**Spraying quadcopter, 20 litres: product brief**

**Who and why**
- Contractors and larger farms spray wet, steep or small fields where a tractor can't go.
- They need an electric quadcopter that carries liquid, sprays it along planned rows and is refilled at the field's edge.

**Volume and cost**
- 4,000 a year.
- Factory cost: 3,000 US dollars without the battery.

**Work**
- Payload: 20 litres, 20 kg.
- Spray: 8 litres a minute in all; drop size can be changed in flight.
- Full thrust: 230 N a rotor, for gusts.
- Power: 48 V, 6 kW at work; 0.16 h in the air on one charge.
- Follows planned rows and the ground, and detects obstacles ahead.

**Size and mass**
- Stays within a 2.5 m square with the rotors turning.
- Goes into a trailer 1.6 m wide inside, without tools.
- Two people lift it: at most 40 kg empty, with its battery.

**Must take**
- Our field battery: 13 cells in series, 48 V, 20 Ah, 960 Wh, 6.5 kg. Its case is 188 by 120 mm in plan and 229 mm tall. A head 92 mm wide overhangs one long side by 41 mm and has the sprung contacts underneath.
- One person changes it without tools.

**Environment**
- Pesticide, fertiliser, dust, sun and daily washing.
- Electronics sealed to IP67.

**Shop and suppliers**
- We assemble and test in our own hall. Regional suppliers offer machining, sheet metal, castings, forgings, plastics, rubber, composites, welding, tube work, electronics and finishing.

## Design

**What it has to lift**

I specify 29 kg empty with the battery, so 49 kg at take-off. Hover then needs 49 × 9.81 / 4 = 120 N a rotor, and the 230 N for gusts is 1.9 times that.

The pack settles the energy: 960 Wh / 6 kW = 0.16 h, with nothing left over. Rotor size therefore comes first. Hover power falls as diameter grows, and an 800 mm rotor would need a third more than one of 1,066 mm. A 1,189 mm rotor would just fit the 2.5 m square at the same tip gap, but its arms would be 87 mm longer, and arm stiffness is already my concern. I take 1,066 mm on a 1,680 mm motor diagonal. Neighbouring motors stand 1,188 mm apart, which leaves about 120 mm between tips.

For a disc of 0.89 m², ideal hover power is 120^1.5 / √(2 × 1.2 × 0.89) = 900 W. I assume a rotor efficiency of 0.75, so 1,200 W at the shaft. At 2,100 rpm that is 5.5 N m. Four rotors through 80 % efficient motors and controllers draw 6 kW.

**Fixed arms, folding blades**

Folding arms would make a small package, but each hinge would carry 230 N × 0.545 m = 125 N m, and any play would tilt a rotor. The trailer doesn't ask for it. With the blades folded inward the machine is about 1.37 m wide over its tip guards, so only the blades fold.

Each arm is a 45 mm tube with a 1.5 mm wall. Its section modulus is 2,157 mm³, so full thrust gives 58 MPa at the root. Carbon tube would save about 0.6 kg over four arms. The cost aim decides against it, and the 40 kg limit allows drawn 6061-T6.

The price is a resonance. The arm's stiffness is 3EI/L³ = 62 N/mm, and with about 2.5 kg at its end it rings near 25 Hz, or 1,500 rpm. The rotors pass through that speed at every start and come close to it when the tank is empty. I balance each bell with its magnets and shaft, pair the blades by moment and set every motor foot in rubber. Whether that is enough stays open: the vibration must be worked out and, if it is too strong, the tube resized. Steel tubes run through the dampers, so that the foot bolts clamp on metal.

**A frame with an open middle**

The battery, hoses and leads need the middle of the frame. Stacked plates would block it, so I use four box beams round an opening, joined by cast arm roots. The roots' wings enter the beams. Measured along a crossbeam, one motor's thrust gives 230 N × (594 − 82) mm = 118 N m. A pair of 6 mm spring pins 54 mm apart takes this at 2.2 kN each, and M5 screws hold the joint together.

The beams are extruded 6063-T6, and one section serves all four. At 16,000 a year the roots pay for a die. They are A380 with 5 mm side walls, drafted, with only the tube bore, pin holes and threads cut afterwards.

**Rotors**

A geared motor would be smaller but adds wear and noise. I choose a bought 112 mm stator and magnet ring, rated 6 N m and 12 N m peak, turning the propeller directly. Hover takes 5.5 N m. Full thrust takes 5.5 × 230 / 120 = 10.5 N m.

Two 6902 bearings in a die-cast base carry a 15 mm stainless shaft, which is pressed into a die-cast bell. Thrust lifts the bell against the shaft's head, and a circlip passes it to the bearing stack. The motor is ventilated, so I order its windings coated with epoxy.

A 160 g blade pulls with 0.16 kg × 0.22 m × (314 rad/s)² = 3.5 kN at 3,000 rpm. Across the eye, (36 − 10) × 12 mm carries that at about 11 MPa. Bending at full thrust adds up to 115 N × 0.33 m / 624 mm³ = 61 MPa. For wet nylon with a hole, fatigue isn't shown, nor is the stress just outside the eye, where the blade thins to 7 mm; either place may need more thickness. The blades are glass-filled nylon. Their 12 mm roots are moulded in two shots round a core, because one shot that thick would tend to form voids.

The pivot bolt clamps on a steel sleeve, so a 210 N disc spring alone sets the drag. Two faces, a friction of 0.2 and a mean radius of 10.8 mm give 0.9 N m.

**Liquid**

The tank rests on two bent-tube legs, under the frame and close to the centre. Two lobes and a bridge leave a bay for the pumps. Blow moulding would need a dearer tool, so at 4,000 a year I choose rotation-moulded HDPE. It wants an even wall, here 3 mm, and generous radii. The ports are cut afterwards. Threaded inserts are blind and fused on, so no screw reaches the liquid.

Pressure nozzles would tie drop size to flow. Spinning discs separate them: a 60 mm disc at 16,000 rpm has a rim speed of 50 m/s, and slower gives larger drops. Two discs under the rear rotors share the flow; 4 L/min takes 0.067 kg/s × (50 m/s)² = 168 W of each motor's 250.

Diaphragm pumps would put valves in the pesticide. In a peristaltic pump it touches only tube and connectors, and the pinched tube shuts the line at rest. An 8 mm bore on a 24 mm radius sweeps 7.6 mL a turn, or 7 L/min at 920 rpm. The rollers displace part of that; I expect about 5 L/min from each pump.

**Current and signals**

The pack slides down between guide ribs onto a blade socket, and a sprung latch holds it. Under the deck, 18 by 4 mm copper bars share out 130 A in hover and 370 A for seconds. At a 6 mm tapping 48 mm² remains, so 2.7 and 7.7 A/mm². Bars and hub board are potted in one tray.

Power and signal leads run inside the arms to finned controllers under the rotor wash. At 85 rpm/V the motor takes 8.9 A per N m, so 93 A for seconds at full thrust. Phase connectors with 4 mm pins, rated 60 A, would be overloaded by half. I take 5 mm pins, which carry 60 A steadily and 100 A for 30 s. One CAN bus serves the rotors alone and a second the rest. The nose carries obstacle radar, camera and a level ground sensor; two positioning antennas stand in hoops on the deck.

The deck, battery bay and hub tray are flame-retardant nylon. The hood and tip guards are ASA, for sun.

**Building and servicing it**

Frame first, then nose, the arms with their motors and the deck, whose leads plug in from below while the frame is open. The spray heads come next. The tank, legs and pumps follow as one module, then hood, propellers and battery. The module comes off after eight screws, one cable coupler and two hose joints.

**Check against the brief**

- 20 litres: I estimate 21.7 litres below the roof; to be tested by filling.
- 8 L/min: about 10 expected; to be tested, as is drop size.
- 230 N a rotor: missed for now. Motor torque meets it at 10.5 of 12 N m, and the arm tube statically: 58 MPa, tripled for a notch, is 174 of 240. The phase connectors' 93 of 100 A is too close for an assumed efficiency; I must measure the current, and fit larger pins if it is higher. The blade roots are open. The arm root is the weak place, with an estimated 154 MPa in a fillet against a yield of 160. It needs thicker walls and a larger fillet, worked out for fatigue and resonance too, at some cost in mass. To be tested.
- 48 V: met; 13 × 4.2 = 54.6 V fully charged, on 60 V connectors. 6 kW: missed with a full tank, when the rotors alone take it and discs and pumps add up to 0.66 kW; at 33 kg empty that makes 7.4 kW. 0.16 h: missed at full mass, where hovering takes the whole charge in 0.14 h. The draw falls as the tank empties: spraying at 8 L/min from take-off, 0.042 h at 7.4 kW and 0.118 h at 3.3 kW take 0.70 kWh. To be tested. I ask the buyer whether both targets may be judged on such a flight. The flight board starts the landing at 20 % charge, at full mass after 0.8 × 0.14 = 0.11 h: 0.19 kWh gives 1.5 minutes even at 7.4 kW, and the flight above would leave 0.26 kWh.
- 2.5 m square: met, 2.25 m. Trailer: met, 1.37 m.
- 40 kg: 29 kg specified, but from the drawn parts I now estimate 33 kg. That still meets the limit, yet hover would need 5.9 of 6 N m and flight time would drop to about 0.14 h, or 0.11 h before the landing starts. The stronger roots and the fuses come on top, and at 53 × 6 / 5.9 = 53.9 kg at take-off the motors' rating is used up. Beyond that they need a larger stator. To be weighed, and motor temperature measured in hover with a full tank.
- Battery change without tools: met, by thumb latch and handle, if the packs have the handle and latch ledge that I assume. Fit: not shown; the ribs leave 0.3 mm a side and follow a 0.5° taper that the brief doesn't give. Packs must be measured, and ribs and latch set to them.
- IP67, rows, ground following and obstacles: to be tested. So are pesticide, fertiliser, dust, sun and washing; if solvents swell the silicone tubes, they need another rubber.
- 3,000 dollars: not costed. Aluminium arms, nylon blades, the shared beam section and the rotation-moulded tank serve it.
- 4,000 a year: the processes suit it; tooling is not costed.

The arms have no separate fuses, since one blown fuse would bring the machine down. Yet a shorted lead does so too and can burn, so each arm needs a fuse that carries 370 / 4 = 93 A for seconds but protects its lead. Its type and its place beside the bars are still to be worked out. I accept that the pump covers are reached only with the tank module off. The voltage that keeps the gate drivers off when an arming lead breaks must be confirmed on the first article.

Next steps, none of them yet in the model that follows; 1 and 2 hold up its release:

1. Draw the stronger arm root and the fuses; work out blade roots and arm vibration.
2. Test the new root, phase current, motor temperature and the landing reserve, and the gate drivers before propellers go on.
3. Measure packs, and get the buyer's answer and suppliers' prices, before ordering tools.

design.py (build123d, millimetres) builds the pieces and their assembly, and ends with product, the parts list, where each made piece names the folder of its shop programs. Its other words: bodies: what moves as one, the first standing still; joins: how the copies of a body hold; joints: a tree, each at 0 in the pose drawn; cables: drawn only; order: each copy with the way it comes from, and how far; show: about six seconds of the product at work; limbs: a latch, tab or flap that bends as part of its piece; carries: the load of its use; yearly: how many are made in a year; spec: the ratings, loads, sizes and flows of such a product; drives: what moves each axis; tools: tool points with their payload; balances: it walks, flies, swims or balances. Part 1 of 4:

FILE: design.py
"""Agricultural spraying quadcopter with a 20 litre tank. The nose points to -y, the filler to +x."""

import functools
import math

from build123d import *


ADD, CUT, KEEP = Mode.ADD, Mode.SUBTRACT, Mode.INTERSECT
SIDES = (1, -1)
CENTRE = [(0, 0)]
CLEAR = {3: 3.4, 4: 4.5, 5: 5.5, 6: 6.6}
PILOT = {2.9: 2.3, 3.5: 2.8}  # holes for thread-forming screws
WALL = 2.5
DRAFT, PIN_DRAFT = 1, 0.6
LEAD_IN, ROOT_R = 0.5, 0.7

# Centre frame: four box beams pinned and bolted over the wings of four cast arm roots, its layout
MOTOR_DIAGONAL = 1680
ARM_Z = 415
ARM_ANGLES = (-45, -135, 135, 45)  # front left, front right, rear right, rear left
FRAME_HALF = 175
BEAM_HALF, BEAM_H, BEAM_W, BEAM_WALL, BEAM_INNER, BEAM_LIP = 104, 80, 24, 3, 2, 5
BEAM_SCREW_IN, BEAM_SCREW_OUT, BEAM_SCREW_RISE = 70, 94, 20
BEAM_PIN_AT, BEAM_PIN_RISE, SPRING_PIN_D = (BEAM_SCREW_IN + BEAM_SCREW_OUT) / 2, 27, 6
BEAM_WINDOW_D, BEAM_WINDOW_Z = 40, 405
FRAME_TOP, FRAME_BOTTOM = ARM_Z + BEAM_H / 2, ARM_Z - BEAM_H / 2
ROOT_FACE, ROOT_HALF, ROOT_DEPTH, ROOT_PLATE = 295, 42, 103, 4
ROOT_SIDE, ROOT_CORNER, ROOT_BOSS, ROOT_BOSS_END = 5, 10, 11.5, 14  # the side walls carry the wings
ROOT_SAVER_PITCH = (74, 63)  # cored holes that thin the corners, under the flange
WING_T, WING_HALF, WING_END, WING_FILLET = 7, 34.5, 60, 1.5
SOCKET_DEPTH, SOCKET_OD, SOCKET_LIP_D, SOCKET_PLAY = 70, 53, 39, 0.3
FLANGE_PITCH, FLANGE_T, FLANGE_LENGTH, FLANGE_GAP = 60, 7, 32, 1
FLANGE_BOLTS, FLANGE_SPOT = [(FLANGE_PITCH / 2, s * FLANGE_PITCH / 2) for s in SIDES], 11
PINCH_AT, PINCH_RISE, EAR_T = 18, 33, 7
KEY_D, KEY_AT = 8, 16
STOCK = 0.5

# Arms; the sizes at an arm's end count from where the motor axis crosses the tube axis
TUBE_D, TUBE_WALL, TUBE_END = 45, 1.5, 53
TUBE_START = ROOT_FACE - SOCKET_DEPTH - MOTOR_DIAGONAL / 2
LEAD_HOLE_X, LEAD_HOLE_D = -148, 24
HOSE_X, HOSE_D, HOSE_BORE, HOSE_BEND, HOSE_LOW, HOSE_JOINT = -33, 12, 8, 36, -11, TUBE_START - 16
MOUNT_END, MOUNT_TOP, MOUNT_BOTTOM, MOUNT_HALF, MOUNT_WALL, MOUNT_GAP = 57, 60, -47, 35, 3, 0.4
MOUNT_OUTLINE = [(MOUNT_END, MOUNT_BOTTOM), (MOUNT_END, MOUNT_TOP), (-54, MOUNT_TOP), (-67, 14), (-46, MOUNT_BOTTOM)]
MOUNT_PANEL, MOUNT_CREASE = [(36, -27), (30, 15), (-36, 15), (-31, -27)], [(-34, 22), (28, 22), (28, 25), (-34, 25)]
TUBE_BOLTS, TUBE_BOLT_HOLE = [(-22, 0), (44, 0)], 5.1
DAMPER_X, DAMPER_Z, DAMPER_D, DAMPER_BORE, DAMPER_COLLAR, DAMPER_FREE, DAMPER_GRIP = 23, 46, 14, 10, 3, 3.5, 0.3
FOOT_BOLTS = [(-DAMPER_X, DAMPER_Z), (DAMPER_X, DAMPER_Z)]
FOOT_HALF, FOOT_NECK, FOOT_PAD, WASHER_SEAT, CRUSH_WALL = 24, 21, 5, MOUNT_HALF - 1, 1.5
FOOT_SCREW_PITCH = (18, 37)
PHASE_X, PHASE_Z, PHASE_PITCH = -42, 37, 6
PHASE_PLUG, PHASE_PLUG_Z, PHASE_PIN, PHASE_PIN_PITCH = (8, 22), (50.5, 62, 72.5), 5, 7
GUARD_HALF, GUARD_TOP, GUARD_BOTTOM, GUARD_HEEL, GUARD_FLOOR = 39, 63, -64, 14, 11
GUARD_FRONT = [(75, 31), (47, 31), (33, 19), (-38, 18), (-51, 28), (-75, 28)]
GUARD_SCREWS = [(-18, 31), (18, 31)]
LAMP_W, LAMP_H, LAMP_Z, LAMP_SOCKET = 27, 72, -2, [(0, GUARD_SCREWS[0][1])]

# Motor, counted from the underside of its base
MOTOR_Z, MOTOR_D, MOTOR_H = 75, 128, 52
BASE_FLOOR, BASE_RIM, BASE_BOSS, TOWER_D, TOWER_H, TOWER_LIP_D = 3, 7, 12, 36, 36, 25
BEARING_D, BEARING_OD, BEARING_W, BEARING_LAND = 15, 28, 7, 19.2  # 6902
BEARING_Z, BEARING_PRESS = (4, 27), 0.02  # the upper ring is pressed in, the lower one slides
BEARING_TOP = BEARING_Z[1] + BEARING_W
STATOR_D, STATOR_Z, STATOR_H, STATOR_SLOTS, AIR_GAP = 112, 14, 16, 36, 0.5
MAGNET_OD, MAGNET_Z, MAGNET_H, MAGNET_POLES = 122, 12, 20, 42
STATOR_SEAT_D, MAGNET_SEAT_D = TOWER_D - 0.08, MAGNET_OD + 0.1  # room for the adhesive
BELL_Z, BELL_SHOULDER, BELL_CROWN, BELL_HUB_Z = 8.5, 43, 34, 38
VENT_R, VENT_D, VENTS = -PHASE_X, 22, 6
SHAFT_HEAD_D, SHAFT_HEAD_H, SHAFT_SEAT_D, SHAFT_PRESS, SHAFT_TIP = 20, 3, 16, 0.026, 1
CLIP_GROOVE_D, CLIP_GROOVE_W, CLIP_T = 14.3, 1.1, 1  # DIN 471 for a 15 shaft
BEARING_SPRING, BELL_SPRING = (27.6, 22.6, 0.3, 1.5), (19.2, 15.4, 0.25, 1.2)  # outside, bore, strip, fitted height

# Propeller, counted from the top of the bell
PROP_D, PIVOT_R, PIVOT_D, ROOT_T, EYE_D = 1066, 45, 10, 12, 36
HUB_HALF, HUB_FOOT, HUB_UNDER, HUB_SEAT = 18, 24, 7.5, 13
WEAR_T, WEAR_D, PLATE_T, PLATE_W = 1, 30, 4, 32
PIVOT_SPRING = (20, 10.2, 0.5, 0.8)  # DIN 2093 C 20: outside, bore, strip, fitted height
CORE_BUSH, CORE_D, CORE_EDGE, CORE_THICK = 16, 26, 0.09, {2: 4.4, 30: 4.4, 46: 3.8, 60: 1.4}  # thickness by station
BLADE_Z = HUB_SEAT + WEAR_T + ROOT_T / 2
SPRING_SEAT = HUB_SEAT + 2 * WEAR_T + ROOT_T
HUB_TOP = SPRING_SEAT + PIVOT_SPRING[3]
HUB_SCREW_PITCH, HUB_POST, POST_THREAD, PIVOT_HOLE, BLADE_FOLD = (30, 22), (10, 26), 10, 6.2, 118
PLATE_SCREWS, PLATE_NOTCH = [(0, -7), (0, 7)], (10, 19)
PEG_X, PEG_D, PEG_STEM, PEG_H, PEG_HEAD, PEG_BOSS, PEG_BOSS_H = 25, 5, 5.6, 20, 14, 9, 6
ROTOR_ANGLES = (59, 38, 46, -9)
# station, leading edge y and z, trailing edge y and z, edge land, thickness
BLADE_ROWS = [
    *((x, 16, 0, -16, 0, 11.6, 11.6) for x in (2, 9, 16)), (30, 16.5, 0, -17, 0, 11.2, 11.6),
    (46, 18.5, 0.5, -22, -3, 7.8, 10.4), (60, 22, 3, -33, -10, 5.4, 7.2),
    (76, 26, 5, -49, -19, 4, 6.8), (96, 28, 7, -56, -23, 2.6, 6.8), (125, 29, 9, -54, -20, 1.2, 6.4),
    (165, 28, 10, -50, -14, 1.2, 5.6), (220, 26, 10, -44, -8, 1.2, 5), (285, 23, 11, -38, -2, 1.2, 4.4),
    (350, 19, 12, -33, 3, 1.2, 3.8), (405, 15, 13, -29, 6.5, 1.2, 3.2), (445, 10, 13, -26, 8, 1.2, 2.7),
    (472, 3, 13, -24, 9, 1.2, 2.2), (PROP_D / 2 - PIVOT_R, -8, 12, -22, 10, 1.2, 1.7),
]
CORE_ROWS = [row for row in BLADE_ROWS if row[0] in CORE_THICK]

# Speed controller, counted from its middle on the tube axis
ESC_X, ESC_HALF_L, ESC_HALF_W, ESC_SKIRT, ESC_ROOF, ESC_TOP = -128, 60, 31, 13, 53, 57.5
ESC_SCREW_X, ESC_SCREW_Z, SADDLE_W, SADDLE_TOP, LID_Z, LID_INSET = 45, 25, 8, 29.5, 30, 4
ESC_BOARD, ESC_BOARD_Z, ESC_BOARD_PITCH = (108, 52), 45.4, (64, 40)
ESC_PANEL, ESC_PANEL_H = [(42, 3), (22, 35), (-22, 35), (-42, 3)], 0.6
SADDLE_HALF, SADDLE_THREAD, ESC_THREAD_END, BOARD_T = 29, 8, 54.8, 1.6

# Atomizer
STALK_FLANGE, STALK_HALF, STALK_END = 3, 32, -110
STALK_SCREW_PITCH = (44, 54)
STALK_DRAIN_W, STALK_DRAIN_H = 6, 1.5  # a groove over the motor, from the plug's hole to the open air
SPINNER_D, SPINNER_H, SPINNER_SEAM, SPINNER_SHAFT, SPINNER_FLAT = 40, 42, -128, 5, 2
SPINNER_SCREWS = [(0, -12), (0, 12)]
FEED_TOP, FEED_H, FEED_PORT_Z, FEED_PORT_D = STALK_END - SPINNER_H, 18, -161, 6
DISC_D, DISC_Z, DISC_HUB, DISC_RIBS = 60, -178, 10, 18

# Nose
HOOD_HALF, HOOD_LOW, HOOD_LEAN = 102, 235, 2
# y, height of the crease, half width and height of the top's edge, height of the crown
HOOD_ROWS = [
    (-402, 312, 93, 317, 320), (-350, 344, 88, 379, 386), (-298, 384, 85, 421, 431), (-246, 432, 82, 453, 464),
    (-194, 463, 79, 479, 491), (-142, 481, 74, 500, 512), (-90, 488, 66, 512, 523),
]
HOOD_RIM = [(-394, 344), (-356, HOOD_LOW), (-297, 280), (-292, 420), (-248, 451), (-180, 459), (-118, 461), (-98, 474)]
HOOD_TAIL = [(-98.5, 498), (-122, 530)]
HOOD_SCREW, HOOD_PEGS, HOOD_PEG_D = (-325, 305), [(-55, -135), (55, -135)], 5
NOSE_HALF, NOSE_LOW, NOSE_WALL, BUSH_D = 88, 243, 3, 9.8
FACE_Y, FACE_Z, FACE_LEAN, PANEL_T = -364, 284, 19, 3
NOSE_KEEL = [(-302, NOSE_LOW), (-283, 290), (-FRAME_HALF, 343)]
NOSE_RIM = [(-400, 318), (-368, 318), (-300, 386), (-250, 432), (-200, 452), (-160, 452)]
PANEL_OUTLINE, PANEL_LIP = [(-98, -41), (98, -41), (94, 42), (-94, 42)], [(-13, -19), (13, -19), (13, -15), (-13, -15)]
CAMERA_D, CAMERA_SCREWS = 16, [(-20, 0), (20, 0)]
SCOOP_OUTLINE = [(-289, 300), (-286, 415), (-246, 443), (-196, 440), (-190, 385), (-235, 328)]
SCOOP_H, SCOOP_SCREWS = 15, [(-264, 345), (-220, 412)]
RADAR_Y, RADAR_Z, RADAR_D, RADAR_L = -333, 203, 78, 146
RADAR_SEAT_Y, RADAR_SCREW_PITCH = -326, (90, 24)
TERRAIN_AT, TERRAIN_SIZE, TERRAIN_RIM, TERRAIN_SCREWS = (0, -245, 286), (62, 44), 2, [(-22, 0), (22, 0)]
RADIO_AT, RADIO_SIZE, RADIO_T, RADIO_SCREWS = (240, 355), (56, 30), 14, [(-10, 0), (10, 0)]
SENSOR_LEAD_D, RADAR_LEAD = 14, (72, -42)
DRAIN_D, DRAIN_X = 6, 76  # in the nose's floor beside the radar, and behind the terrain sensor's seat
SHELF_Z, SHELF_T, SHELF_HALF, SHELF_FRONT, SHELF_BACK, SHELF_EAR, SHELF_TOP = 376, 2, 79, -292, -204, 60, 445
SHELF_WINDOW, SHELF_CORNER, SHELF_SIDE_END, SHELF_SIDE_TOP, SHELF_SCREW = (60, 40), 3, -232, 399, (-274, 391)
AVIONICS_Y, AVIONICS_PITCH, AVIONICS_BOARD, PILLAR_H = -248, (80, 48), (96, 62), 12
CASE_HALF_W, CASE_HALF_L, CASE_ROOF, CASE_TOP, CASE_SEAL, CASE_SEAL_FREE, CASE_THREAD = 54, 37, 19, 27, 1.6, 2, 7
CASE_LEAD_GRIP = 0.85  # the gasket's holes, as a share of their leads
BOBBIN_PITCH, BOBBIN_D, BOBBIN_H, FLIGHT_BOARD_Z, PILLAR_ROOM, BREATHER_AT = (48, 48), 8, 6, 9.4, 9, (18, -10)

# Deck, battery bay and antenna arches
DECK_T, DECK_CORNER = 3, 95
DECK_TOP, BAY_TOP = FRAME_TOP + DECK_T, FRAME_TOP + 2 * DECK_T
DECK_SCREW_OUT, DECK_SCREW_ALONG = 160, 80
COWL_OUTLINE, COWL_TOP = (-98, 98, -94, -30), 533
ARCH_X, ARCH_Y, ARCH_W, ARCH_H, ARCH_FOOT, ARCH_CROWN, ARCH_SCREW = 124, 12, 36, 82, 88, 34, 96
ANTENNA_D, ANTENNA_H, ANTENNA_STUD = 28, 54, 12
BATTERY_Y, BATTERY_W, BATTERY_L, BATTERY_LOW, BATTERY_TOP = 77, 188, 120, 318, 547
BAY_PLAY, BAY_DRAFT, BAY_SCREWS = 1.7, 0.5, [(-70, 2), (70, 2), (-110, 127), (110, 127)]
GUIDE_PLAY, GUIDE_W, GUIDE_PITCH = 0.3, 5, (140, 76)
PLUG_Y, PLUG_H, POLE_X, PLUG_SCREW_X, BLADE_H = -8, 26, 16, 40, 15
POLE_BLADE, POLE_FLOAT, DATA_BLADE, DATA_H = (3, 15), 0.8, (6, 14), 9
BAR_Z, BAR_T, BAR_W, BAR_SCREW_Y = 447, 4, 18, -118
BAR_TAPS = (-104, -86, -68, -50, -32)
HUB_AT, HUB_BOARD, HUB_PITCH, HUB_BOARD_Z = (65, -71), (62, 100), (50, 88), 446.4
TRAY_PLAN = [(-30, -131), (30, -131), (30, -126), (101, -126), (101, -16), (30, -16), (30, 4.5), (-30, 4.5)]
TRAY_T, TRAY_RIM, RESIN_Z, TRAY_SCREWS, POWER_JOINT, POWER_TAIL = 2, 437, 439, [(80, -133), (90, -9)], 434, 416
LATCH_Y, LATCH_Z, LATCH_W, LATCH_T, LATCH_BITE, LATCH_SCREWS = 138.5, 517, 44, 3, 4.5, [(-12, 156), (12, 156)]
LATCH_FOOT, LATCH_SOLE, LATCH_HEEL, LATCH_TOP = DECK_TOP + 4, 4, 172, 543
BOSS_H = 9

# Legs and tank
LEG_D, LEG_WALL, LEG_BEND = 25, 1.5, 50
LEG_TOP_X, LEG_TOP_Z, LEG_FOOT_X, LEG_SEAT_X, LEG_SEAT_Z, LEG_END = 167, 356, 257, 217, 86, 58
LEG_PATH = [
    (LEG_TOP_X, -LEG_END, LEG_TOP_Z), (LEG_TOP_X, -165, LEG_TOP_Z), (218, -380, 165),
    (LEG_FOOT_X, -285, LEG_D / 2), (LEG_FOOT_X, -153, LEG_D / 2), (LEG_SEAT_X, -84, LEG_SEAT_Z),
    (LEG_SEAT_X, 86, LEG_SEAT_Z), (LEG_FOOT_X, 158, LEG_D / 2), (LEG_FOOT_X, 324, LEG_D / 2),
    (226, 394, 138), (LEG_TOP_X, 232, LEG_TOP_Z), (LEG_TOP_X, LEG_END, LEG_TOP_Z),
]
LEG_SOCKET_Y, LEG_SOCKET_L, LEG_SOCKET_WALL, LEG_LUG_T = BEAM_PIN_AT, 42, 4, 6
LEG_BOLTS = [(s * LEG_SOCKET_Y, LEG_TOP_Z) for s in SIDES]
TANK_WALL, TANK_R, TANK_HALF, TANK_TOP, TANK_LOW, TANK_BAY = 3, 24, 250, 298, 72, 74
LOBE_FRONT = [(TANK_BAY, TANK_LOW), (186, TANK_LOW), (TANK_HALF, 142), (TANK_HALF, 245), (200, TANK_TOP), (TANK_BAY, TANK_TOP)]
LOBE_SIDE = [(-165, TANK_LOW), (105, TANK_LOW), (190, 150), (190, 240), (140, TANK_TOP), (-150, TANK_TOP), (-232, 225), (-232, 165)]
LOBE_PLAN = [(TANK_BAY, -232), (190, -232), (TANK_HALF, -168), (TANK_HALF, 140), (205, 190), (168, 190), (168, 72), (TANK_BAY, 5)]
BRIDGE_FRONT, BRIDGE_BACK, BRIDGE_LOW, BRIDGE_TOP = -95, -12, 118, 294
SUMP_FRONT, SUMP_BACK, SUMP_LOW, OUTLET_Y, OUTLET_Z, OUTLET_D, OUTLET_BORE = -62, -16, 48, -84, 74, 36, 22
NECK_Y, NECK_X, NECK_Z, NECK_LEAN, NECK_D, NECK_BORE = 20, 244, 370, 16, 100, 80
NECK_PITCH, NECK_THREAD, THREAD_PLAY, THREAD_Z, THREAD_TURNS, THREAD_RUN_OUT = 6, 3, 0.6, -16, 2, 30
CAP_LUGS, CAP_LUG_W, CAP_LUG_T, CAP_SEAL = [67.5 + 45 * k for k in range(8)], 14, 2.4, 2
CAP_H, CAP_T, SEAL_T, SEAL_FREE, TAIL_L, CAP_COLLAR, STRAINER_RIM = 25, 3, 1.6, 2, 18, NECK_BORE - 2, 25.5
CAP_BORE = NECK_D + 2 * (NECK_THREAD + THREAD_PLAY)
CAP_GASKET, OUTLET_GASKET = (NECK_BORE + 9, CAP_COLLAR - 1, CAP_SEAL + 1), (OUTLET_D - 1, STRAINER_RIM + 0.5, SEAL_FREE)
CLAMP_Y, CLAMP_L, CLAMP_T, CLAMP_SCREW_Z, CLAMP_SCREW_PITCH, CLAMP_PIN_L = 12, 96, 2.5, 110, 68, 12
INSERT_D, INSERT_L, INSERT_HEAD, INSERT_FLANGE = 11, 13, 15, 1
GAUGE_AT, GAUGE_D, GAUGE_L, GAUGE_HOLE, GAUGE_SEAT = (-26, -44), 22, 236, 28, 2

# Pumps, counted from the tank's wall toward the nose
BOX_Z, BOX_HALF_W, BOX_HALF_H, BOX_DEPTH, BOX_SCREW_PITCH = 211, 70, 50, 70, (70, 120)
PUMP_X, PUMP_RISE, PUMP_H, PUMP_FLOOR, PUMP_WALL, PUMP_TAIL = 35, 20, 34, 3, 3, 44
TRACK_R, ROLLER_R, ROLLER_D, ROLLER_L, ROLLER_PIN, ROLLER_PIN_L, ROLLERS = 30, 18.7, 16, 18, 5, 24, 3  # pinches 4 mm of wall to 3.3
PUMP_SHAFT, PUMP_FLAT, CARRIER_D, CARRIER_T, CARRIER_Z, CARRIER_GAP = 8, 3, 52, 4, 4, 18.6
PUMP_MID = CARRIER_Z + CARRIER_T + CARRIER_GAP / 2
CARRIER_TOP, BOX_GAP, BOX_FOAM = 2 * PUMP_MID - CARRIER_Z, INSERT_FLANGE + NOSE_WALL, 6
PUMP_TUBE_R = TRACK_R - HOSE_D / 2
GEARBOX_D, GEARBOX_L, GEARBOX_PILOT, GEARBOX_SCREWS = 36, 58, 16, [(-14, 0), (14, 0)]
GEARBOX_SEAL, GEARBOX_SEAL_FREE = 0.8, 1
COVER_SCREWS = [(-23, 26), (23, 26), (0, -35)]
PAYLOAD_BOARD, PAYLOAD_BOARD_Y, PAYLOAD_BOARD_Z, PAYLOAD_SCREW_X = (120, 40), -24, 57, 54
BARB_L, BARB_COLLAR, OUTLET_BARB_X, OUTLET_BARB_DROP = 11, 1.5, 7, 3

# Where the leads meet the boards, in each board's own frame
ESC_POWER_X, ESC_POWER_Y, ESC_SIGNAL_X, ESC_OUT_X, ESC_OUT_PITCH = -17, 4.5, -27, 42, 10
HUB_PLUGS = {
    "radio": (-21, 6), "terrain": (-7, 6), "radar": (7, 6), "arm 1": (21, 6), "arm 2": (-21, -12), "arm 3": (-7, -12), "arm 4": (21, -12),
    "flight": (-9, -35), "payload": (9, -35), "power": (-26, 31), "battery": (-27, -31),
}
FLIGHT_PLUGS = {"hub": (0, 14), "antenna 1": (22, -16), "antenna 2": (-22, -16)}
COAX_RUN, FEED_PITCH = 9, 5
PAYLOAD_PLUGS = {"hub": (4, -10), "gauge": (-12, -10), "pump 1": (PUMP_X, -10), "pump 2": (-PUMP_X, -10)}
POWER_LEAD, PHASE_LEAD, BUS_LEAD, SPRAY_LEAD, SIGNAL_LEAD, SMALL_LEAD, COAX_LEAD, PAYLOAD_LEAD = 5.5, 4, 4, 3.5, 3, 2.5, 1.8, 6
LAMP_PLUG, SPRAY_PLUG, POWER_PLUG = (6, 12, 4, 6), (11, 20, 8, 7), (12, POWER_JOINT - POWER_TAIL, 7, 9)  # body and nose, each across and long
COUPLER_AT, COUPLER_D, COUPLER_L = (88, -136, 348), 14, 42
BOX_LEADS, BOX_LEAD_Z, BOX_NOTCH, BOX_GROMMET_T = ((4, PAYLOAD_LEAD), (-6, SIGNAL_LEAD)), 8, (22, 16), 4

POD_PLACES = [Rot(0, 0, a) * Pos(MOTOR_DIAGONAL / 2, 0, ARM_Z) for a in ARM_ANGLES]
FACE_PLANE = Plane(Pos(0, FACE_Y, FACE_Z) * Rot(90 + FACE_LEAN, 0, 0))
KEEL_RUN = Vector(0, *NOSE_KEEL[2]) - Vector(0, *NOSE_KEEL[1])
KEEL_PLANE = Plane(Vector(0, *NOSE_KEEL[1]) + KEEL_RUN * 0.3, (1, 0, 0), (0, KEEL_RUN.Z, -KEEL_RUN.Y))
TERRAIN_PLANE = Plane(TERRAIN_AT, (1, 0, 0), (0, 0, -1))
NECK_PLANE = Plane(Pos(NECK_X, NECK_Y, NECK_Z) * Rot(0, NECK_LEAN, 0))
OUTLET_PLANE = Plane(Pos(0, OUTLET_Y, OUTLET_Z) * Rot(90, 0, 0))
BOX_PLANE = Plane(Pos(0, BRIDGE_FRONT - BOX_GAP, BOX_Z) * Rot(90, 0, 0))


# ---------------------------------------------------------------- features


def slope(degrees):
    return math.tan(math.radians(degrees))


def rect(x0, x1, y0, y1):
    return [(x0, y0), (x1, y0), (x1, y1), (x0, y1)]


def grid(width, height, x=0, y=0):
    return rect(x - width / 2, x + width / 2, y - height / 2, y + height / 2)


def polar(radius, degrees, x=0, y=0):
    return x + radius * math.cos(math.radians(degrees)), y + radius * math.sin(math.radians(degrees))


def ring(radius, count, start=0):
    return [polar(radius, start + 360 * k / count) for k in range(count)]


def inset(points, by):
    """The polygon with every side moved inward."""
    corners = [Vector(*p) for p in points]
    sides = list(zip(corners, corners[1:] + corners[:1]))
    hand = math.copysign(1, sum(a.cross(b).Z for a, b in sides))
    normals = [Vector(0, 0, hand).cross(b - a).normalized() for a, b in sides]
    moved = [p + (m + n) * (by / (1 + m.dot(n))) for p, m, n in zip(corners, normals[-1:] + normals, normals)]
    return [(p.X, p.Y) for p in moved][:: int(hand)]


def outline(points, radius=0, plane=Plane.XY, by=0):
    """Sketch of a polygon with round corners, drawn smaller by a wall."""
    with BuildSketch(plane) as sketch:
        Polygon(*inset(points, by), align=None)
        if radius:
            fillet(sketch.vertices(), max(radius - by, 0.4))
    return sketch.sketch


def block(points, z0, z1, radius=0, draft=0, plane=Plane.XY, by=0, mode=ADD):
    """Extrudes an outline from z0 to z1; with draft it narrows on the way."""
    start = outline(points, radius, plane.offset(z0), by)
    if draft:
        end = outline(points, radius, plane.offset(z1), by + abs(z1 - z0) * slope(draft))
        return loft([start, end], ruled=True, mode=mode)
    return extrude(start, z1 - z0, dir=plane.z_dir, mode=mode)


def posts(spots, d, z0, z1, draft=0, plane=Plane.XY, mode=ADD):
    """A round boss on each spot, d across at z0 and narrowing to z1."""
    height, way = abs(z1 - z0), plane.z_dir * (z1 - z0)
    seats = [Plane(plane.from_local_coords((x, y, z0)), plane.x_dir, way) for x, y in spots]
    if draft:
        add([Solid.make_cone(d / 2, d / 2 - height * slope(draft), height, seat) for seat in seats], mode=mode)
    else:
        add([Solid.make_cylinder(d / 2, height, seat) for seat in seats], mode=mode)


def holes(spots, d, z0, z1, draft=0, plane=Plane.XY):
    posts(spots, d, z0, z1, draft, plane, CUT)


def turned(profile, plane=Plane.XY, mode=ADD):
    """Revolves (radius, height) points about the plane's normal."""
    section = outline(profile, plane=Plane(plane.origin, plane.x_dir, -plane.y_dir))
    return revolve(section, Axis(plane.origin, plane.z_dir), mode=mode)


def sleeve(outside, bore, height):
    with BuildPart() as part:
        posts(CENTRE, outside, 0, height)
        holes(CENTRE, bore, 0, height)
    return part.part


@functools.cache
def wave_spring(outside, bore, strip, height):
    """A ring with three waves, as fitted; its crests press on both seats."""
    swing = (height - strip) / 2 + 0.02
    wave = lambda d: Edge.make_spline([(*polar(d / 2, a), (height - strip) / 2 + swing * math.cos(math.radians(3 * a))) for a in range(0, 360, 10)], periodic=True)
    with BuildPart() as part:
        add(Solid.extrude(Face.make_surface_from_curves(wave(bore), wave(outside)), (0, 0, strip)))
    return part.part


@functools.cache
def disc_spring(outside, bore, strip, height):
    """A shallow cone, as fitted; its rim and the edge of its bore press on the two seats."""
    low, high = -0.02, height + 0.02
    with BuildPart() as part:
        turned([(outside / 2, low), (outside / 2, low + strip), (bore / 2, high), (bore / 2, high - strip)])
    return part.part


@functools.cache
def spring_pin(length):
    """ISO 8752, as driven in."""
    with BuildPart() as part:
        add(sleeve(SPRING_PIN_D, SPRING_PIN_D - 2.4, length))
        chamfer(part.edges().filter_by(GeomType.CIRCLE).group_by(SortBy.RADIUS)[-1], LEAD_IN)
        block(rect(-0.3, 0.3, 0, SPRING_PIN_D), 0, length, mode=CUT)
    return part.part


@functools.cache
def round_plug(body, length, nose, reach):
    """Its nose points to -z."""
    with BuildPart() as part:
        turned([(0, -reach), (nose / 2 - LEAD_IN, -reach), (nose / 2, LEAD_IN - reach), (nose / 2, 0), (body / 2, 0), (body / 2, 0.6 * length), (0.33 * body, length), (0, length)])
    return part.part


def bends(corners, radius):
    """Start, middle and end of the arc at each corner of a route, with the headings in and out."""
    points = [Vector(p) for p in corners]
    for before, corner, after in zip(points, points[1:], points[2:]):
        come, go = (corner - before).normalized(), (after - corner).normalized()
        half = math.radians(come.get_angle(go)) / 2
        reach, bulge = radius * math.tan(half), radius / math.cos(half) - radius
        yield corner - come * reach, corner + (go - come).normalized() * bulge, corner + go * reach, come, go


def bent_tube(corners, radius, outside, bore):
    with BuildPart() as part:
        with BuildLine() as path:
            here = Vector(corners[0])
            for start, middle, end, _, _ in bends(corners, radius):
                Line(here, start)
                ThreePointArc(start, middle, end)
                here = end
            Line(here, corners[-1])
        with BuildSketch(Plane(corners[0], z_dir=Vector(corners[1]) - Vector(corners[0]))):
            Circle(outside / 2)
            Circle(bore / 2, mode=CUT)
        sweep(path=path.wire())
    return part.part


def mirrored(shape, plane):
    with BuildPart() as part:
        add(shape)
        mirror(about=plane, mode=Mode.REPLACE)
    return part.part


def root_edges(part, z):
    """Where ribs and bosses rise from the largest flat face at a height."""
    floor = part.faces().filter_by(Plane.XY).filter_by_position(Axis.Z, z - 0.01, z + 0.01).sort_by(SortBy.AREA)[-1]
    return [edge for wire in floor.inner_wires() for edge in wire.edges()]


def top_edges(part):
    return part.faces().sort_by(Axis.Z)[-1].outer_wire().edges()


# ---------------------------------------------------------------- centre frame and arms


LATCH_TAPS = [(x, FRAME_HALF - y) for x, y in LATCH_SCREWS]
BEAM_TAPS = [(s * DECK_SCREW_ALONG, FRAME_HALF - DECK_SCREW_OUT) for s in SIDES]
BEAM_PINS = grid(2 * BEAM_PIN_AT, 2 * BEAM_PIN_RISE)


def beam_section(plane=Plane.XY):
    high, inner = BEAM_H / 2, BEAM_H / 2 - BEAM_LIP
    with BuildSketch(plane) as sketch:
        add(outline(rect(0, BEAM_W, -high, high), 1))
        add(outline(rect(BEAM_WALL, BEAM_W - BEAM_INNER, -inner, inner), ROOT_R), mode=CUT)
    return sketch.sketch


def make_side_beam():
    """A box along x with its outer web on y = 0; the pins go through both webs and carry the arm's moment."""
    with BuildPart() as part:
        extrude(beam_section(Plane.YZ), BEAM_HALF, both=True)
        for along in (BEAM_SCREW_IN, BEAM_SCREW_OUT):
            holes(grid(2 * along, 2 * BEAM_SCREW_RISE), CLEAR[5], 0, -BEAM_WALL, plane=Plane.XZ)
        holes(BEAM_PINS, SPRING_PIN_D, 0, -BEAM_W, plane=Plane.XZ)
        holes(BEAM_TAPS, 4, BEAM_H / 2 - BEAM_LIP, BEAM_H / 2)
    return part.part


def make_crossbeam():
    with BuildPart() as part:
        add(make_side_beam())
        holes([(0, BEAM_WINDOW_Z - ARM_Z)], BEAM_WINDOW_D, 0, -BEAM_W, plane=Plane.XZ)
        holes(LATCH_TAPS, 4, BEAM_H / 2 - BEAM_LIP, BEAM_H / 2)
    return part.part


def wing_plane(side):
    """The face of an arm root that a beam's web lies on; x runs from the beam's middle toward the root."""
    out = Vector(side, 0, 1).normalized()
    return Plane(Vector(0, 0, -ROOT_FACE) + out * (FRAME_HALF - BEAM_WALL), (-side, 0, 1), out)


def wing_corners(side):
    spots = [(WING_END, 0), (112, 0), (112, -WING_T), (WING_END, -WING_T)]
    return [(p.X, p.Z) for p in (wing_plane(side).from_local_coords((along, 0, deep)) for along, deep in spots)]


WING_SCREWS = rect(BEAM_SCREW_IN, BEAM_SCREW_OUT, -BEAM_SCREW_RISE, BEAM_SCREW_RISE)
WING_PINS = [(BEAM_PIN_AT, s * BEAM_PIN_RISE) for s in SIDES]
ROOT_SAVERS = grid(*ROOT_SAVER_PITCH) + grid(*ROOT_SAVER_PITCH[::-1])


@functools.cache
def arm_root_skin():
    with BuildPart() as part:
        for side in SIDES:
            block(wing_corners(side), -ROOT_HALF, ROOT_HALF, plane=Plane.XZ)
        block(grid(200, 2 * WING_HALF), -140, -90, draft=1.5, mode=KEEP)
        block(grid(2 * ROOT_HALF, 2 * ROOT_HALF), 0, -ROOT_DEPTH, 7, -DRAFT)
        fillet(part.edges(Select.NEW), WING_FILLET)
    return part.part


@functools.cache
def arm_root_casting():
    """z runs out along the arm from the flange face."""
    floor, boss = -SOCKET_DEPTH - 3, 2 * ROOT_HALF - FLANGE_PITCH + ROOT_BOSS
    with BuildPart() as room:
        block(grid(2 * (ROOT_HALF - ROOT_SIDE), 2 * (ROOT_HALF - WALL)), -ROOT_PLATE, -ROOT_DEPTH - 5, ROOT_CORNER, -DRAFT)
        for corner in grid(2 * ROOT_HALF, 2 * ROOT_HALF):
            block(grid(boss, boss, *corner), -2, -ROOT_BOSS_END, ROOT_BOSS / 2, 3, mode=CUT)
            fillet([e for e in room.edges(Select.NEW) if e.center().Z < -ROOT_PLATE - 1], 2)
        fillet(top_edges(room), 1.5)
        posts(CENTRE, SOCKET_OD, -2, floor, 1.2, mode=CUT)
        fillet(root_edges(room, -ROOT_PLATE), 1.5)
    with BuildPart() as part:
        add(arm_root_skin())
        add(room.part, mode=CUT)
        for size in ((2 * ROOT_HALF - 0.2, 3.6), (3.6, 2 * ROOT_HALF - 0.2)):
            block(grid(*size), -2, -48, draft=1.2)
            fillet(part.edges(Select.NEW), 1)
        holes(grid(FLANGE_PITCH, FLANGE_PITCH) + ROOT_SAVERS, 4, 0, -11, 3)
        fillet(part.edges(Select.LAST).group_by(Axis.Z)[0], 1)
        holes(CENTRE, TUBE_D - 0.5, 0, STOCK - SOCKET_DEPTH, 0.7)
        holes(CENTRE, SOCKET_LIP_D, STOCK - SOCKET_DEPTH, floor, 3)
    return part.part


def make_arm_root():
    with BuildPart() as part:
        add(arm_root_casting())
        holes(CENTRE, TUBE_D + SOCKET_PLAY, 0, -SOCKET_DEPTH)
        holes(CENTRE, TUBE_D + SOCKET_PLAY + 2 * LEAD_IN, 0, -1, 45)
        holes(grid(FLANGE_PITCH, FLANGE_PITCH), 5, 0, -15)
        for side in SIDES:
            holes(WING_SCREWS, 5, 0, -WING_T, plane=wing_plane(side))
            holes(WING_PINS, SPRING_PIN_D, 0, -WING_T, plane=wing_plane(side))
    return part.part


@functools.cache
def half_flange_casting():
    """Half of the collar that grips an arm; its key enters a hole in the tube."""
    split = FLANGE_GAP / 2
    ear = [(41, 2), (40, 23), (26, FLANGE_LENGTH - 1)]
    with BuildPart() as part:
        turned([(0, 1), (28, 1), (26.5, FLANGE_LENGTH - 0.3), (0, FLANGE_LENGTH + 1)])
        block(rect(-40, split, -40, 40), 0, 40, mode=CUT)
        block(rect(-ROOT_HALF, ROOT_HALF, -1, FLANGE_T + 1), split, ROOT_HALF - 1, draft=DRAFT, plane=Plane.YZ)
        fillet(part.faces().sort_by(Axis.X)[-1].edges().sort_by(SortBy.LENGTH)[:2], 7)
        block(ear + [(-y, z) for y, z in ear[::-1]], split, split + EAR_T, 2, 2, Plane.YZ)
        holes(CENTRE, TUBE_D, -2, 40)
        posts([(0, KEY_AT)], KEY_D - 0.1, TUBE_D / 2 + 1, TUBE_D / 2 - TUBE_WALL, 3, Plane.YZ)
    return part.part


def make_half_flange():
    with BuildPart() as part:
        add(half_flange_casting())
        block(grid(100, 100), -2, 0, mode=CUT)
        holes(FLANGE_BOLTS, CLEAR[5], 0, FLANGE_T)
        holes(FLANGE_BOLTS, FLANGE_SPOT, FLANGE_T, FLANGE_T + 2)
        holes([(PINCH_RISE, PINCH_AT)], CLEAR[5], 0, EAR_T + 1, plane=Plane.YZ)
        holes([(-PINCH_RISE, PINCH_AT)], 5, 0, EAR_T + 1, plane=Plane.YZ)
    return part.part


TUBE_KEY = (TUBE_START + SOCKET_DEPTH + KEY_AT, 0)
TUBE_HOSE_AT, TUBE_HOSE_HOLE = (HOSE_X - 0.4, 0), 16


def make_arm_tube():
    with BuildPart() as part:
        posts(CENTRE, TUBE_D, TUBE_START, TUBE_END, plane=Plane.YZ)
        holes(CENTRE, TUBE_D - 2 * TUBE_WALL, TUBE_START, TUBE_END, plane=Plane.YZ)
        holes(TUBE_BOLTS, TUBE_BOLT_HOLE, -TUBE_D, TUBE_D, plane=Plane.XZ)
        holes([TUBE_KEY], KEY_D, -TUBE_D, TUBE_D, plane=Plane.XZ)
        holes([(LEAD_HOLE_X, 0)], LEAD_HOLE_D, 0, TUBE_D)
        holes([TUBE_HOSE_AT], TUBE_HOSE_HOLE, 0, -TUBE_D)
    return part.part


# ---------------------------------------------------------------- motor mount


MOUNT_SPLIT = MOUNT_GAP / 2
STALK_PILOTS = [(s * STALK_SCREW_PITCH[0] / 2, STALK_SCREW_PITCH[1] / 2) for s in SIDES]
GUARD_PILOT = [GUARD_SCREWS[1][::-1]]
PILOT_DEPTH = 11


@functools.cache
def cheek_skin():
    """x runs along the arm, y up, z away from the split."""
    with BuildPart() as part:
        block(MOUNT_OUTLINE, MOUNT_SPLIT, MOUNT_HALF, 8, 0.6)
        fillet(top_edges(part), 4)
        block(MOUNT_PANEL, MOUNT_HALF, MOUNT_HALF - 1.5, 6, 30, mode=CUT)
        block(MOUNT_PANEL, MOUNT_HALF - 1.5, MOUNT_HALF, 8, 30, by=5)
        block(MOUNT_CREASE, MOUNT_HALF, MOUNT_HALF - 0.8, 1.4, 30, mode=CUT)
        holes(FOOT_BOLTS, 12.8, MOUNT_HALF, WASHER_SEAT, 5)
    return part.part


@functools.cache
def cheek_moulding():
    inside = MOUNT_HALF - MOUNT_WALL
    with BuildPart() as room:
        block(MOUNT_OUTLINE, 0, inside, 8, 0.6, by=MOUNT_WALL)
        fillet(top_edges(room), 1.5)
        for x, _ in STALK_PILOTS:
            block(rect(x - 1.2, x + 1.2, -50, 26), inside + 1, MOUNT_SPLIT + 1, draft=0.6, mode=CUT)
            block(rect(x - 3, x + 3, -50, MOUNT_BOTTOM + PILOT_DEPTH + 2), inside + 1, 23.5, draft=DRAFT, mode=CUT)
        y, z = GUARD_PILOT[0]
        block(rect(MOUNT_END - PILOT_DEPTH - 2, 60, y - 2.9, y + 2.9), inside + 1, z - 3.5, draft=0.6, mode=CUT)
        posts(TUBE_BOLTS, 10, inside + 1, 18, DRAFT, mode=CUT)
        posts(FOOT_BOLTS, DAMPER_BORE + 6, inside + 1, FOOT_HALF + DAMPER_COLLAR, DRAFT, mode=CUT)
    with BuildPart() as part:
        add(cheek_skin())
        add(room.part, mode=CUT)
        holes(CENTRE, TUBE_D, -80, TUBE_END - 2, plane=Plane.YZ)
        holes(TUBE_BOLTS, TUBE_BOLT_HOLE, MOUNT_HALF, 0, -PIN_DRAFT)
        holes(FOOT_BOLTS, DAMPER_BORE + 0.1, MOUNT_HALF, 0, -PIN_DRAFT)
        block(grid(2 * FOOT_NECK + 4, 12, 0, MOUNT_TOP), 0, FOOT_HALF + 1, draft=DRAFT, mode=CUT)
        block(grid(10, 12, PHASE_X, MOUNT_TOP), 0, PHASE_PLUG[1] / 2 + 0.5, draft=2, mode=CUT)
        block(grid(16, 11, -60, PHASE_Z - 1), 0, 16, draft=2, mode=CUT)
        holes([(HOSE_X, 0)], HOSE_D + 1, -MOUNT_BOTTOM - 5, -MOUNT_BOTTOM + 1, plane=Plane.XZ)
        holes(CENTRE, 10, -MOUNT_BOTTOM - 5, -MOUNT_BOTTOM + 1, plane=Plane.XZ)
        holes([(y, 0)], 7, MOUNT_END - 5, MOUNT_END + 1, plane=Plane.YZ)
    return part.part


@functools.cache
def make_right_cheek():
    with BuildPart() as part:
        add(cheek_moulding())
        holes(STALK_PILOTS, PILOT[2.9], -MOUNT_BOTTOM, -MOUNT_BOTTOM - PILOT_DEPTH, plane=Plane.XZ)
        holes(GUARD_PILOT, PILOT[2.9], MOUNT_END, MOUNT_END - PILOT_DEPTH, plane=Plane.YZ)
    return part.part


def make_left_cheek():
    return mirrored(make_right_cheek(), Plane.XY)


def motor_foot_section():
    """A pad on two legs, each ending in an eye for the dampers."""
    with BuildSketch() as sketch:
        Polygon(*rect(-FOOT_NECK, FOOT_NECK, DAMPER_Z, MOTOR_Z), align=None)
        Polygon(*rect(4.5 - FOOT_NECK, FOOT_NECK - 4.5, DAMPER_Z, MOTOR_Z - FOOT_PAD), align=None, mode=CUT)
        fillet(sketch.vertices().filter_by_position(Axis.Y, DAMPER_Z + 10, MOTOR_Z), 1)
        with Locations(*FOOT_BOLTS):
            Circle(DAMPER_D / 2 + 3)
            Circle(DAMPER_D / 2, mode=CUT)
    return sketch.sketch


def make_motor_foot():
    """Its pad also caps the lower bearing."""
    with BuildPart() as part:
        extrude(motor_foot_section(), FOOT_HALF, both=True)
        holes(grid(*FOOT_SCREW_PITCH), CLEAR[4], -MOTOR_Z, FOOT_PAD - MOTOR_Z, plane=Plane.XZ)
    return part.part


def make_damper():
    r, bore, end = DAMPER_D / 2, (DAMPER_BORE - DAMPER_GRIP) / 2, 4 - FOOT_HALF
    with BuildPart() as part:
        turned([(bore, end), (r - 1, end), (r, end + 1), (r, 0), (r + 3, 0), (r + 3, DAMPER_FREE), (bore, DAMPER_FREE)])
    return part.part


def make_damper_tube():
    """Runs through both cheeks, so that the foot bolt clamps steel on steel."""
    return sleeve(DAMPER_BORE, DAMPER_BORE - 2 * CRUSH_WALL, 2 * WASHER_SEAT)


def make_phase_socket():
    """Ends the controller's three leads; the cheeks close between its two collars."""
    low, top, _ = PHASE_PLUG_Z
    with BuildPart() as part:
        block(grid(*PHASE_PLUG), low, top, 2)
        for z in (MOUNT_TOP - MOUNT_WALL - 1.9, MOUNT_TOP):
            block(grid(*PHASE_PLUG), z, z + 1.8, 2, by=-2.5)
        holes([(0, n * PHASE_PIN_PITCH) for n in (-1, 0, 1)], PHASE_PIN, top, top - 8)
    return part.part


def make_phase_plug():
    _, low, top = PHASE_PLUG_Z
    with BuildPart() as part:
        block(grid(*PHASE_PLUG), low, top, 2)
        posts([(0, n * PHASE_PIN_PITCH) for n in (-1, 0, 1)], PHASE_PIN, low, low - 7.5)
    return part.part


GUARD_STEP = rect(MOUNT_BOTTOM - 1, 200, -200, 0)


@functools.cache
def guard_body(wall=0):
    """x across the arm, y up, z outward from the mount's end."""
    with BuildPart() as part:
        block(rect(-GUARD_HALF, GUARD_HALF, GUARD_BOTTOM, GUARD_TOP), -GUARD_HEEL - wall, 40, 12, DRAFT, by=wall)
        front = inset(GUARD_FRONT + [(-75, -40), (75, -40)], wall)
        block(front, -50, 50, 9, plane=Plane.YZ, mode=KEEP)
        fillet([e for e in part.edges() if e.bounding_box().min.Z > 10 and (abs(e.center().X) > 1 or abs(e.center().Y) > 57)], 4 - wall)
        block(rect(-24, 24, -44, 41), GUARD_FLOOR - wall, 40, 9, -3, by=-wall, mode=CUT)
    return part.part


def make_tip_guard():
    with BuildPart() as part:
        add(guard_body())
        add(guard_body(WALL), mode=CUT)
        posts(GUARD_SCREWS, 7, GUARD_FLOOR - 1, -1, DRAFT)
        block(GUARD_STEP, -50, 50, plane=Plane.YZ, mode=CUT)
        block(grid(LAMP_W + 0.6, LAMP_H + 0.6, 0, LAMP_Z), 1, GUARD_FLOOR + 1, 13, mode=CUT)
        holes(GUARD_SCREWS, CLEAR[3], 0, GUARD_FLOOR)
    return part.part


def make_arm_lamp():
    """Its flange is caught between the guard and the mount."""
    with BuildPart() as part:
        block(grid(LAMP_W, LAMP_H, 0, LAMP_Z), 0, 21, 13, by=2)
        fillet(top_edges(part), 4)
        block(grid(LAMP_W, LAMP_H, 0, LAMP_Z), 0, 16, 13)  # bezel
        posts([(x, LAMP_Z + y) for x in (-4, 4) for y in range(-22, 23, 11)], 6, 20, 22, 30)
        block(grid(LAMP_W + 10, 44, 0, LAMP_Z), 0, GUARD_FLOOR - WALL, 2)
        holes(LAMP_SOCKET, LAMP_PLUG[2], 0, LAMP_PLUG[3] + 0.5)
    return part.part


# ---------------------------------------------------------------- motor


@functools.cache
def motor_base_casting():
    rim, tower, bore = MOTOR_D / 2, TOWER_D / 2, BEARING_OD / 2
    with BuildPart() as part:
        turned([
            (bore - 0.25, -STOCK), (28, -STOCK), (29, 0.5), (rim - 2, 0.5), (rim, 2), (rim - 0.2, BASE_RIM),
            (rim - WALL, BASE_RIM), (rim - WALL - 1, BASE_FLOOR), (tower + 3, BASE_FLOOR), (tower + 2, BASE_FLOOR + 1), (tower + 1.5, STATOR_Z + STOCK),
            (tower + 0.7, STATOR_Z + STOCK), (tower + 0.25, TOWER_H), (TOWER_LIP_D / 2 - 0.5, TOWER_H),
            (TOWER_LIP_D / 2 - 0.3, BEARING_TOP - STOCK), (bore - 0.9, BEARING_TOP - STOCK),
        ])
        posts(grid(*FOOT_SCREW_PITCH), 9, 1, BASE_BOSS, 3)
        holes(grid(*FOOT_SCREW_PITCH), 3.2, -STOCK, 8, 2.2)
        for k in range(VENTS):
            block(rect(tower + 1, rim - 1.5, -1.4, 1.4), 1, BASE_RIM - 0.5, draft=4, plane=Plane.XY.rotated((0, 0, 30 + 60 * k)))
        holes(ring(VENT_R, VENTS), VENT_D, BASE_FLOOR + 1, 0, 5)
    return part.part

def make_motor_base():
    with BuildPart() as part:
        add(motor_base_casting())
        holes(CENTRE, MOTOR_D, -1, 0)
        holes(CENTRE, BEARING_OD, 0, BEARING_Z[1] - 1)
        holes(CENTRE, BEARING_OD - BEARING_PRESS, 0, BEARING_TOP)
        holes(CENTRE, BEARING_OD + 2 * LEAD_IN, 0, 1, 45)
        holes(CENTRE, TOWER_LIP_D, 0, TOWER_H)
        seat = STATOR_SEAT_D / 2
        turned([(seat, STATOR_Z), (24, STATOR_Z), (24, TOWER_H), (seat - LEAD_IN, TOWER_H), (seat, TOWER_H - LEAD_IN)], mode=CUT)
        holes(grid(*FOOT_SCREW_PITCH), 4, 0, BASE_BOSS + 1)
    return part.part


@functools.cache
def bell_skin():
    rim = MOTOR_D / 2
    with BuildPart() as part:
        turned([(0, BELL_Z), (rim, BELL_Z), (rim - 0.6, BELL_SHOULDER), (rim - 4, BELL_SHOULDER + 3), (BELL_CROWN, MOTOR_H), (BELL_CROWN - 1, MOTOR_H + STOCK), (0, MOTOR_H + STOCK)])
    return part.part


@functools.cache
def bell_casting():
    seat, roof, step = MAGNET_OD / 2, MOTOR_H - 3, MAGNET_Z + MAGNET_H - STOCK
    with BuildPart() as room:
        turned([
            (0, BELL_Z), (seat - 0.25, BELL_Z), (seat - 0.75, step), (seat - 1.2, step), (seat - 1.5, BELL_SHOULDER - 1.5),
            (seat - 3.5, BELL_SHOULDER + 1), (BELL_CROWN, roof), (14, roof), (12.5, roof - 1.5), (12, BELL_HUB_Z - STOCK), (0, BELL_HUB_Z - STOCK),
        ])
        posts(grid(*HUB_SCREW_PITCH), 9.5, roof + 1, roof - 6, 3, mode=CUT)
        for k in range(VENTS):  # the ribs pump cooling air
            block(rect(10, seat, -1.4, 1.4), roof + 1, BELL_SHOULDER - 3, draft=3, plane=Plane.XY.rotated((0, 0, 60 * k)), mode=CUT)
    with BuildPart() as part:
        add(bell_skin())
        add(room.part, mode=CUT)
        holes(CENTRE, SHAFT_SEAT_D - 0.6, BELL_HUB_Z - STOCK, MOTOR_H + STOCK, 2)
        holes(ring(VENT_R + 4, 2 * VENTS, 15), 11, BELL_SHOULDER - 1, MOTOR_H, 4)
    return part.part


def make_motor_bell():
    """Balanced with its magnets and shaft; the blades are paired by their moment."""
    with BuildPart() as part:
        add(bell_casting())
        holes(CENTRE, MOTOR_D, MOTOR_H, MOTOR_H + 1)
        holes(CENTRE, MAGNET_SEAT_D, BELL_Z, MAGNET_Z + MAGNET_H)
        holes(CENTRE, MAGNET_SEAT_D + 2 * LEAD_IN, BELL_Z, BELL_Z + 1, 45)
        holes(CENTRE, 30, BELL_HUB_Z - 1, BELL_HUB_Z)
        holes(CENTRE, SHAFT_SEAT_D, BELL_HUB_Z, MOTOR_H)
        holes(grid(*HUB_SCREW_PITCH), 4, MOTOR_H - 10, MOTOR_H)
    return part.part


def shaft_profile():
    """From the tip: circlip groove, bearing journal, press seat for the bell, and the head that pilots the hub."""
    journal, groove, seat, head = BEARING_D / 2, CLIP_GROOVE_D / 2, (SHAFT_SEAT_D + SHAFT_PRESS) / 2, SHAFT_HEAD_D / 2
    low, top = BEARING_Z[0] - CLIP_GROOVE_W, MOTOR_H + SHAFT_HEAD_H
    return [
        (journal - LEAD_IN, SHAFT_TIP), (journal, SHAFT_TIP + LEAD_IN), (journal, low), (groove, low), (groove, BEARING_Z[0]),
        (journal, BEARING_Z[0]), (journal, BELL_HUB_Z + 0.5), (seat, BELL_HUB_Z + 2), (seat, MOTOR_H), (head, MOTOR_H), (head, top),
    ]


def make_motor_shaft():
    with BuildPart() as part:
        turned([(0, SHAFT_TIP), *shaft_profile(), (0, MOTOR_H + SHAFT_HEAD_H)])
    return part.part


SPACER_OD = BEARING_OD - 0.2
SLEEVES = {  # outside, bore, length
    "Bearing ring": (SPACER_OD, TOWER_LIP_D, BEARING_Z[0] - BEARING_SPRING[3]),
    "Shaft spacer": (19, BEARING_D + 0.2, BEARING_Z[1] - BEARING_Z[0] - BEARING_W),
    "Bell spacer": (19, BEARING_D + 0.2, BELL_HUB_Z - BEARING_TOP - BELL_SPRING[3]),
    "Screw bush": (BUSH_D, CLEAR[5], NOSE_WALL),
    "Pivot sleeve": (PIVOT_D - 0.2, 6.2, HUB_TOP - HUB_SEAT),
}


def make_bearing_ring():
    return sleeve(*SLEEVES["Bearing ring"])


def make_shaft_spacer():
    return sleeve(*SLEEVES["Shaft spacer"])


def make_screw_bush():
    """Carries a screw's clamping force past the nose frame's wall, or past the pump box's gasket."""
    return sleeve(*SLEEVES["Screw bush"])


def make_bell_spacer():
    return sleeve(*SLEEVES["Bell spacer"])


def make_stator():
    tip = STATOR_D / 2
    with BuildPart() as part:
        with BuildSketch():
            Circle(tip - 15)
            with PolarLocations(tip - 8, STATOR_SLOTS):
                Rectangle(15, 4)
            with PolarLocations(tip - 1, STATOR_SLOTS):
                Rectangle(1.7, 7.5)
            with PolarLocations(30, VENTS):
                Circle(7, mode=CUT)
            Circle(TOWER_D / 2, mode=CUT)
        extrude(amount=STATOR_H)
        with Locations((0, 0, STATOR_H / 2)), PolarLocations(tip - 8.5, STATOR_SLOTS):
            Box(12, 6.8, STATOR_H + 6)
    return part.part


def make_magnet_ring():
    with BuildPart() as part:
        with BuildSketch():
            Circle(MAGNET_OD / 2)
            Circle(MAGNET_OD / 2 - 2, mode=CUT)
            with PolarLocations(STATOR_D / 2 + AIR_GAP + 1.5, MAGNET_POLES):
                Rectangle(3, 7)
        extrude(amount=MAGNET_H)
    return part.part


def make_circlip():
    with BuildPart() as part:
        add(sleeve(BEARING_LAND, CLIP_GROOVE_D, CLIP_T))
        block(rect(0, BEARING_D, -1, 1), 0, CLIP_T, mode=CUT)
    return part.part


# ---------------------------------------------------------------- propeller

FORGE_STOCK = 1


@functools.cache
def hub_forging():
    with BuildPart() as part:
        arms = grid(2 * PIVOT_R + 2 * HUB_HALF, 2 * HUB_HALF + 2)
        block(arms, HUB_UNDER, HUB_SEAT + FORGE_STOCK, HUB_HALF - 1, 5)
        block(grid(14, 2 * HUB_HALF - 4), HUB_SEAT, HUB_TOP + FORGE_STOCK, 5, 5)
        fillet(root_edges(part, HUB_SEAT + FORGE_STOCK), 2)
        block(grid(2 * HUB_FOOT, 2 * HUB_HALF), HUB_UNDER, -FORGE_STOCK, 6, 5)
    return part.part


PIVOTS = ring(PIVOT_R, 2)


def make_blade_hub():
    with BuildPart() as part:
        add(hub_forging())
        block(grid(200, 60), 0, HUB_SEAT, mode=KEEP)
        block(grid(*HUB_POST), HUB_SEAT, HUB_TOP, 4)
        holes(CENTRE, SHAFT_HEAD_D + 0.1, 0, SHAFT_HEAD_H + 0.5)
        holes(grid(*HUB_SCREW_PITCH), CLEAR[4], 0, HUB_SEAT)
        holes(PIVOTS, PIVOT_HOLE, 0, HUB_SEAT)
        holes(PLATE_SCREWS, 4, HUB_TOP, HUB_TOP - POST_THREAD)
    return part.part


def make_clamp_plate():
    with BuildPart() as part:
        with BuildSketch():
            RectangleRounded(2 * PIVOT_R + PLATE_W, PLATE_W, PLATE_W / 2 - 1)
            with Locations(*grid(HUB_SCREW_PITCH[0], PLATE_W)):
                RectangleRounded(*PLATE_NOTCH, 4, mode=CUT)
        extrude(amount=PLATE_T)
        holes(PIVOTS, PIVOT_HOLE, 0, PLATE_T)
        holes(PLATE_SCREWS, CLEAR[4], 0, PLATE_T)
    return part.part


def aerofoil(x, nose_y, nose_z, tail_y, tail_z, land, thick):
    """A flat-bottomed section with round edges, thickest at a third of the chord."""
    nose, tail, up, bulge = Vector(x, nose_y, nose_z), Vector(x, tail_y, tail_z), Vector(0, 0, 1), Vector(0, land / 8, 0)
    camber = [(0, 0), (0.12, 0.68), (0.33, 1), (0.65, 0.68), (1, 0)]
    back = [nose + (tail - nose) * t + up * (land / 2 + (thick - land) * h) for t, h in camber]
    chin, heel = nose - up * land / 2, tail - up * land / 2
    curve = Edge.make_spline(back, parameters=[t for t, _ in camber])
    return Face(Wire([curve, Edge.make_spline([back[-1], tail - bulge, heel]), Edge.make_line(heel, chin), Edge.make_spline([chin, nose + bulge, back[0]])]))


def chord_strip(row, edge, over, under):
    """A section along a row's chord, short of each edge by a share of it."""
    x, nose_y, nose_z, tail_y, tail_z, *_ = row
    ends = [Vector(x, nose_y, nose_z) + Vector(0, tail_y - nose_y, tail_z - nose_z) * t for t in (edge, 1 - edge)]
    return Face(Wire.make_polygon([p + (0, 0, over) for p in ends] + [p - (0, 0, under) for p in ends[::-1]]))


@functools.cache
def make_ccw_core():
    """The first shot of the thick root, in the blade's own nylon: it lies on the neutral plane, and the second shot packs round it without voids."""
    with BuildPart() as part:
        loft([chord_strip(row, CORE_EDGE, CORE_THICK[row[0]] / 2, CORE_THICK[row[0]] / 2) for row in CORE_ROWS], ruled=True)
        for side in SIDES:
            posts(CENTRE, CORE_D, 0, side * max(CORE_THICK.values()) / 2)
            posts(CENTRE, CORE_BUSH, 0, side * ROOT_T / 2, DRAFT)
            holes(CENTRE, PIVOT_D, 0, side * ROOT_T / 2, -PIN_DRAFT)
    return part.part


def make_cw_core():
    return mirrored(make_ccw_core(), Plane.XZ)


@functools.cache
def blade_skin():
    """x runs out from the pivot. Eye and shank are solid and run into the aerofoil without a step; the peg's hole ends above the shank."""
    bore, seat, rim, face = PIVOT_D / 2, WEAR_D / 2, EYE_D / 2, ROOT_T / 2
    half = [(bore + 0.06, face), (seat, face), (rim - 0.2, face - 0.7)]
    with BuildPart() as part:
        turned([(bore, 0), *half, (rim, 0), *((r, -z) for r, z in half[::-1])], Plane.XY.rotated((0, 0, 150)))
        loft([aerofoil(*row) for row in BLADE_ROWS])
        turned([(0, face), half[0], (bore, 0), (half[0][0], -face), (0, -face)], Plane.XY.rotated((0, 0, 150)), CUT)
        boss = [(0, face - 2), (PEG_BOSS / 2 + 2.5, face - 2), (PEG_BOSS / 2, face + 1), (PEG_BOSS / 2 - 0.2, face + PEG_BOSS_H), (0, face + PEG_BOSS_H)]
        turned(boss, Plane((PEG_X, 0, 0)))
        holes([(PEG_X, 0)], PEG_D, face + PEG_BOSS_H, face)
    return part.part


@functools.cache
def make_ccw_blade():
    with BuildPart() as part:
        add(blade_skin())
        holes(CENTRE, PIVOT_D + 2, -ROOT_T, ROOT_T)
        add(make_ccw_core(), mode=CUT)
    return part.part


def make_cw_blade():
    return mirrored(make_ccw_blade(), Plane.XZ)
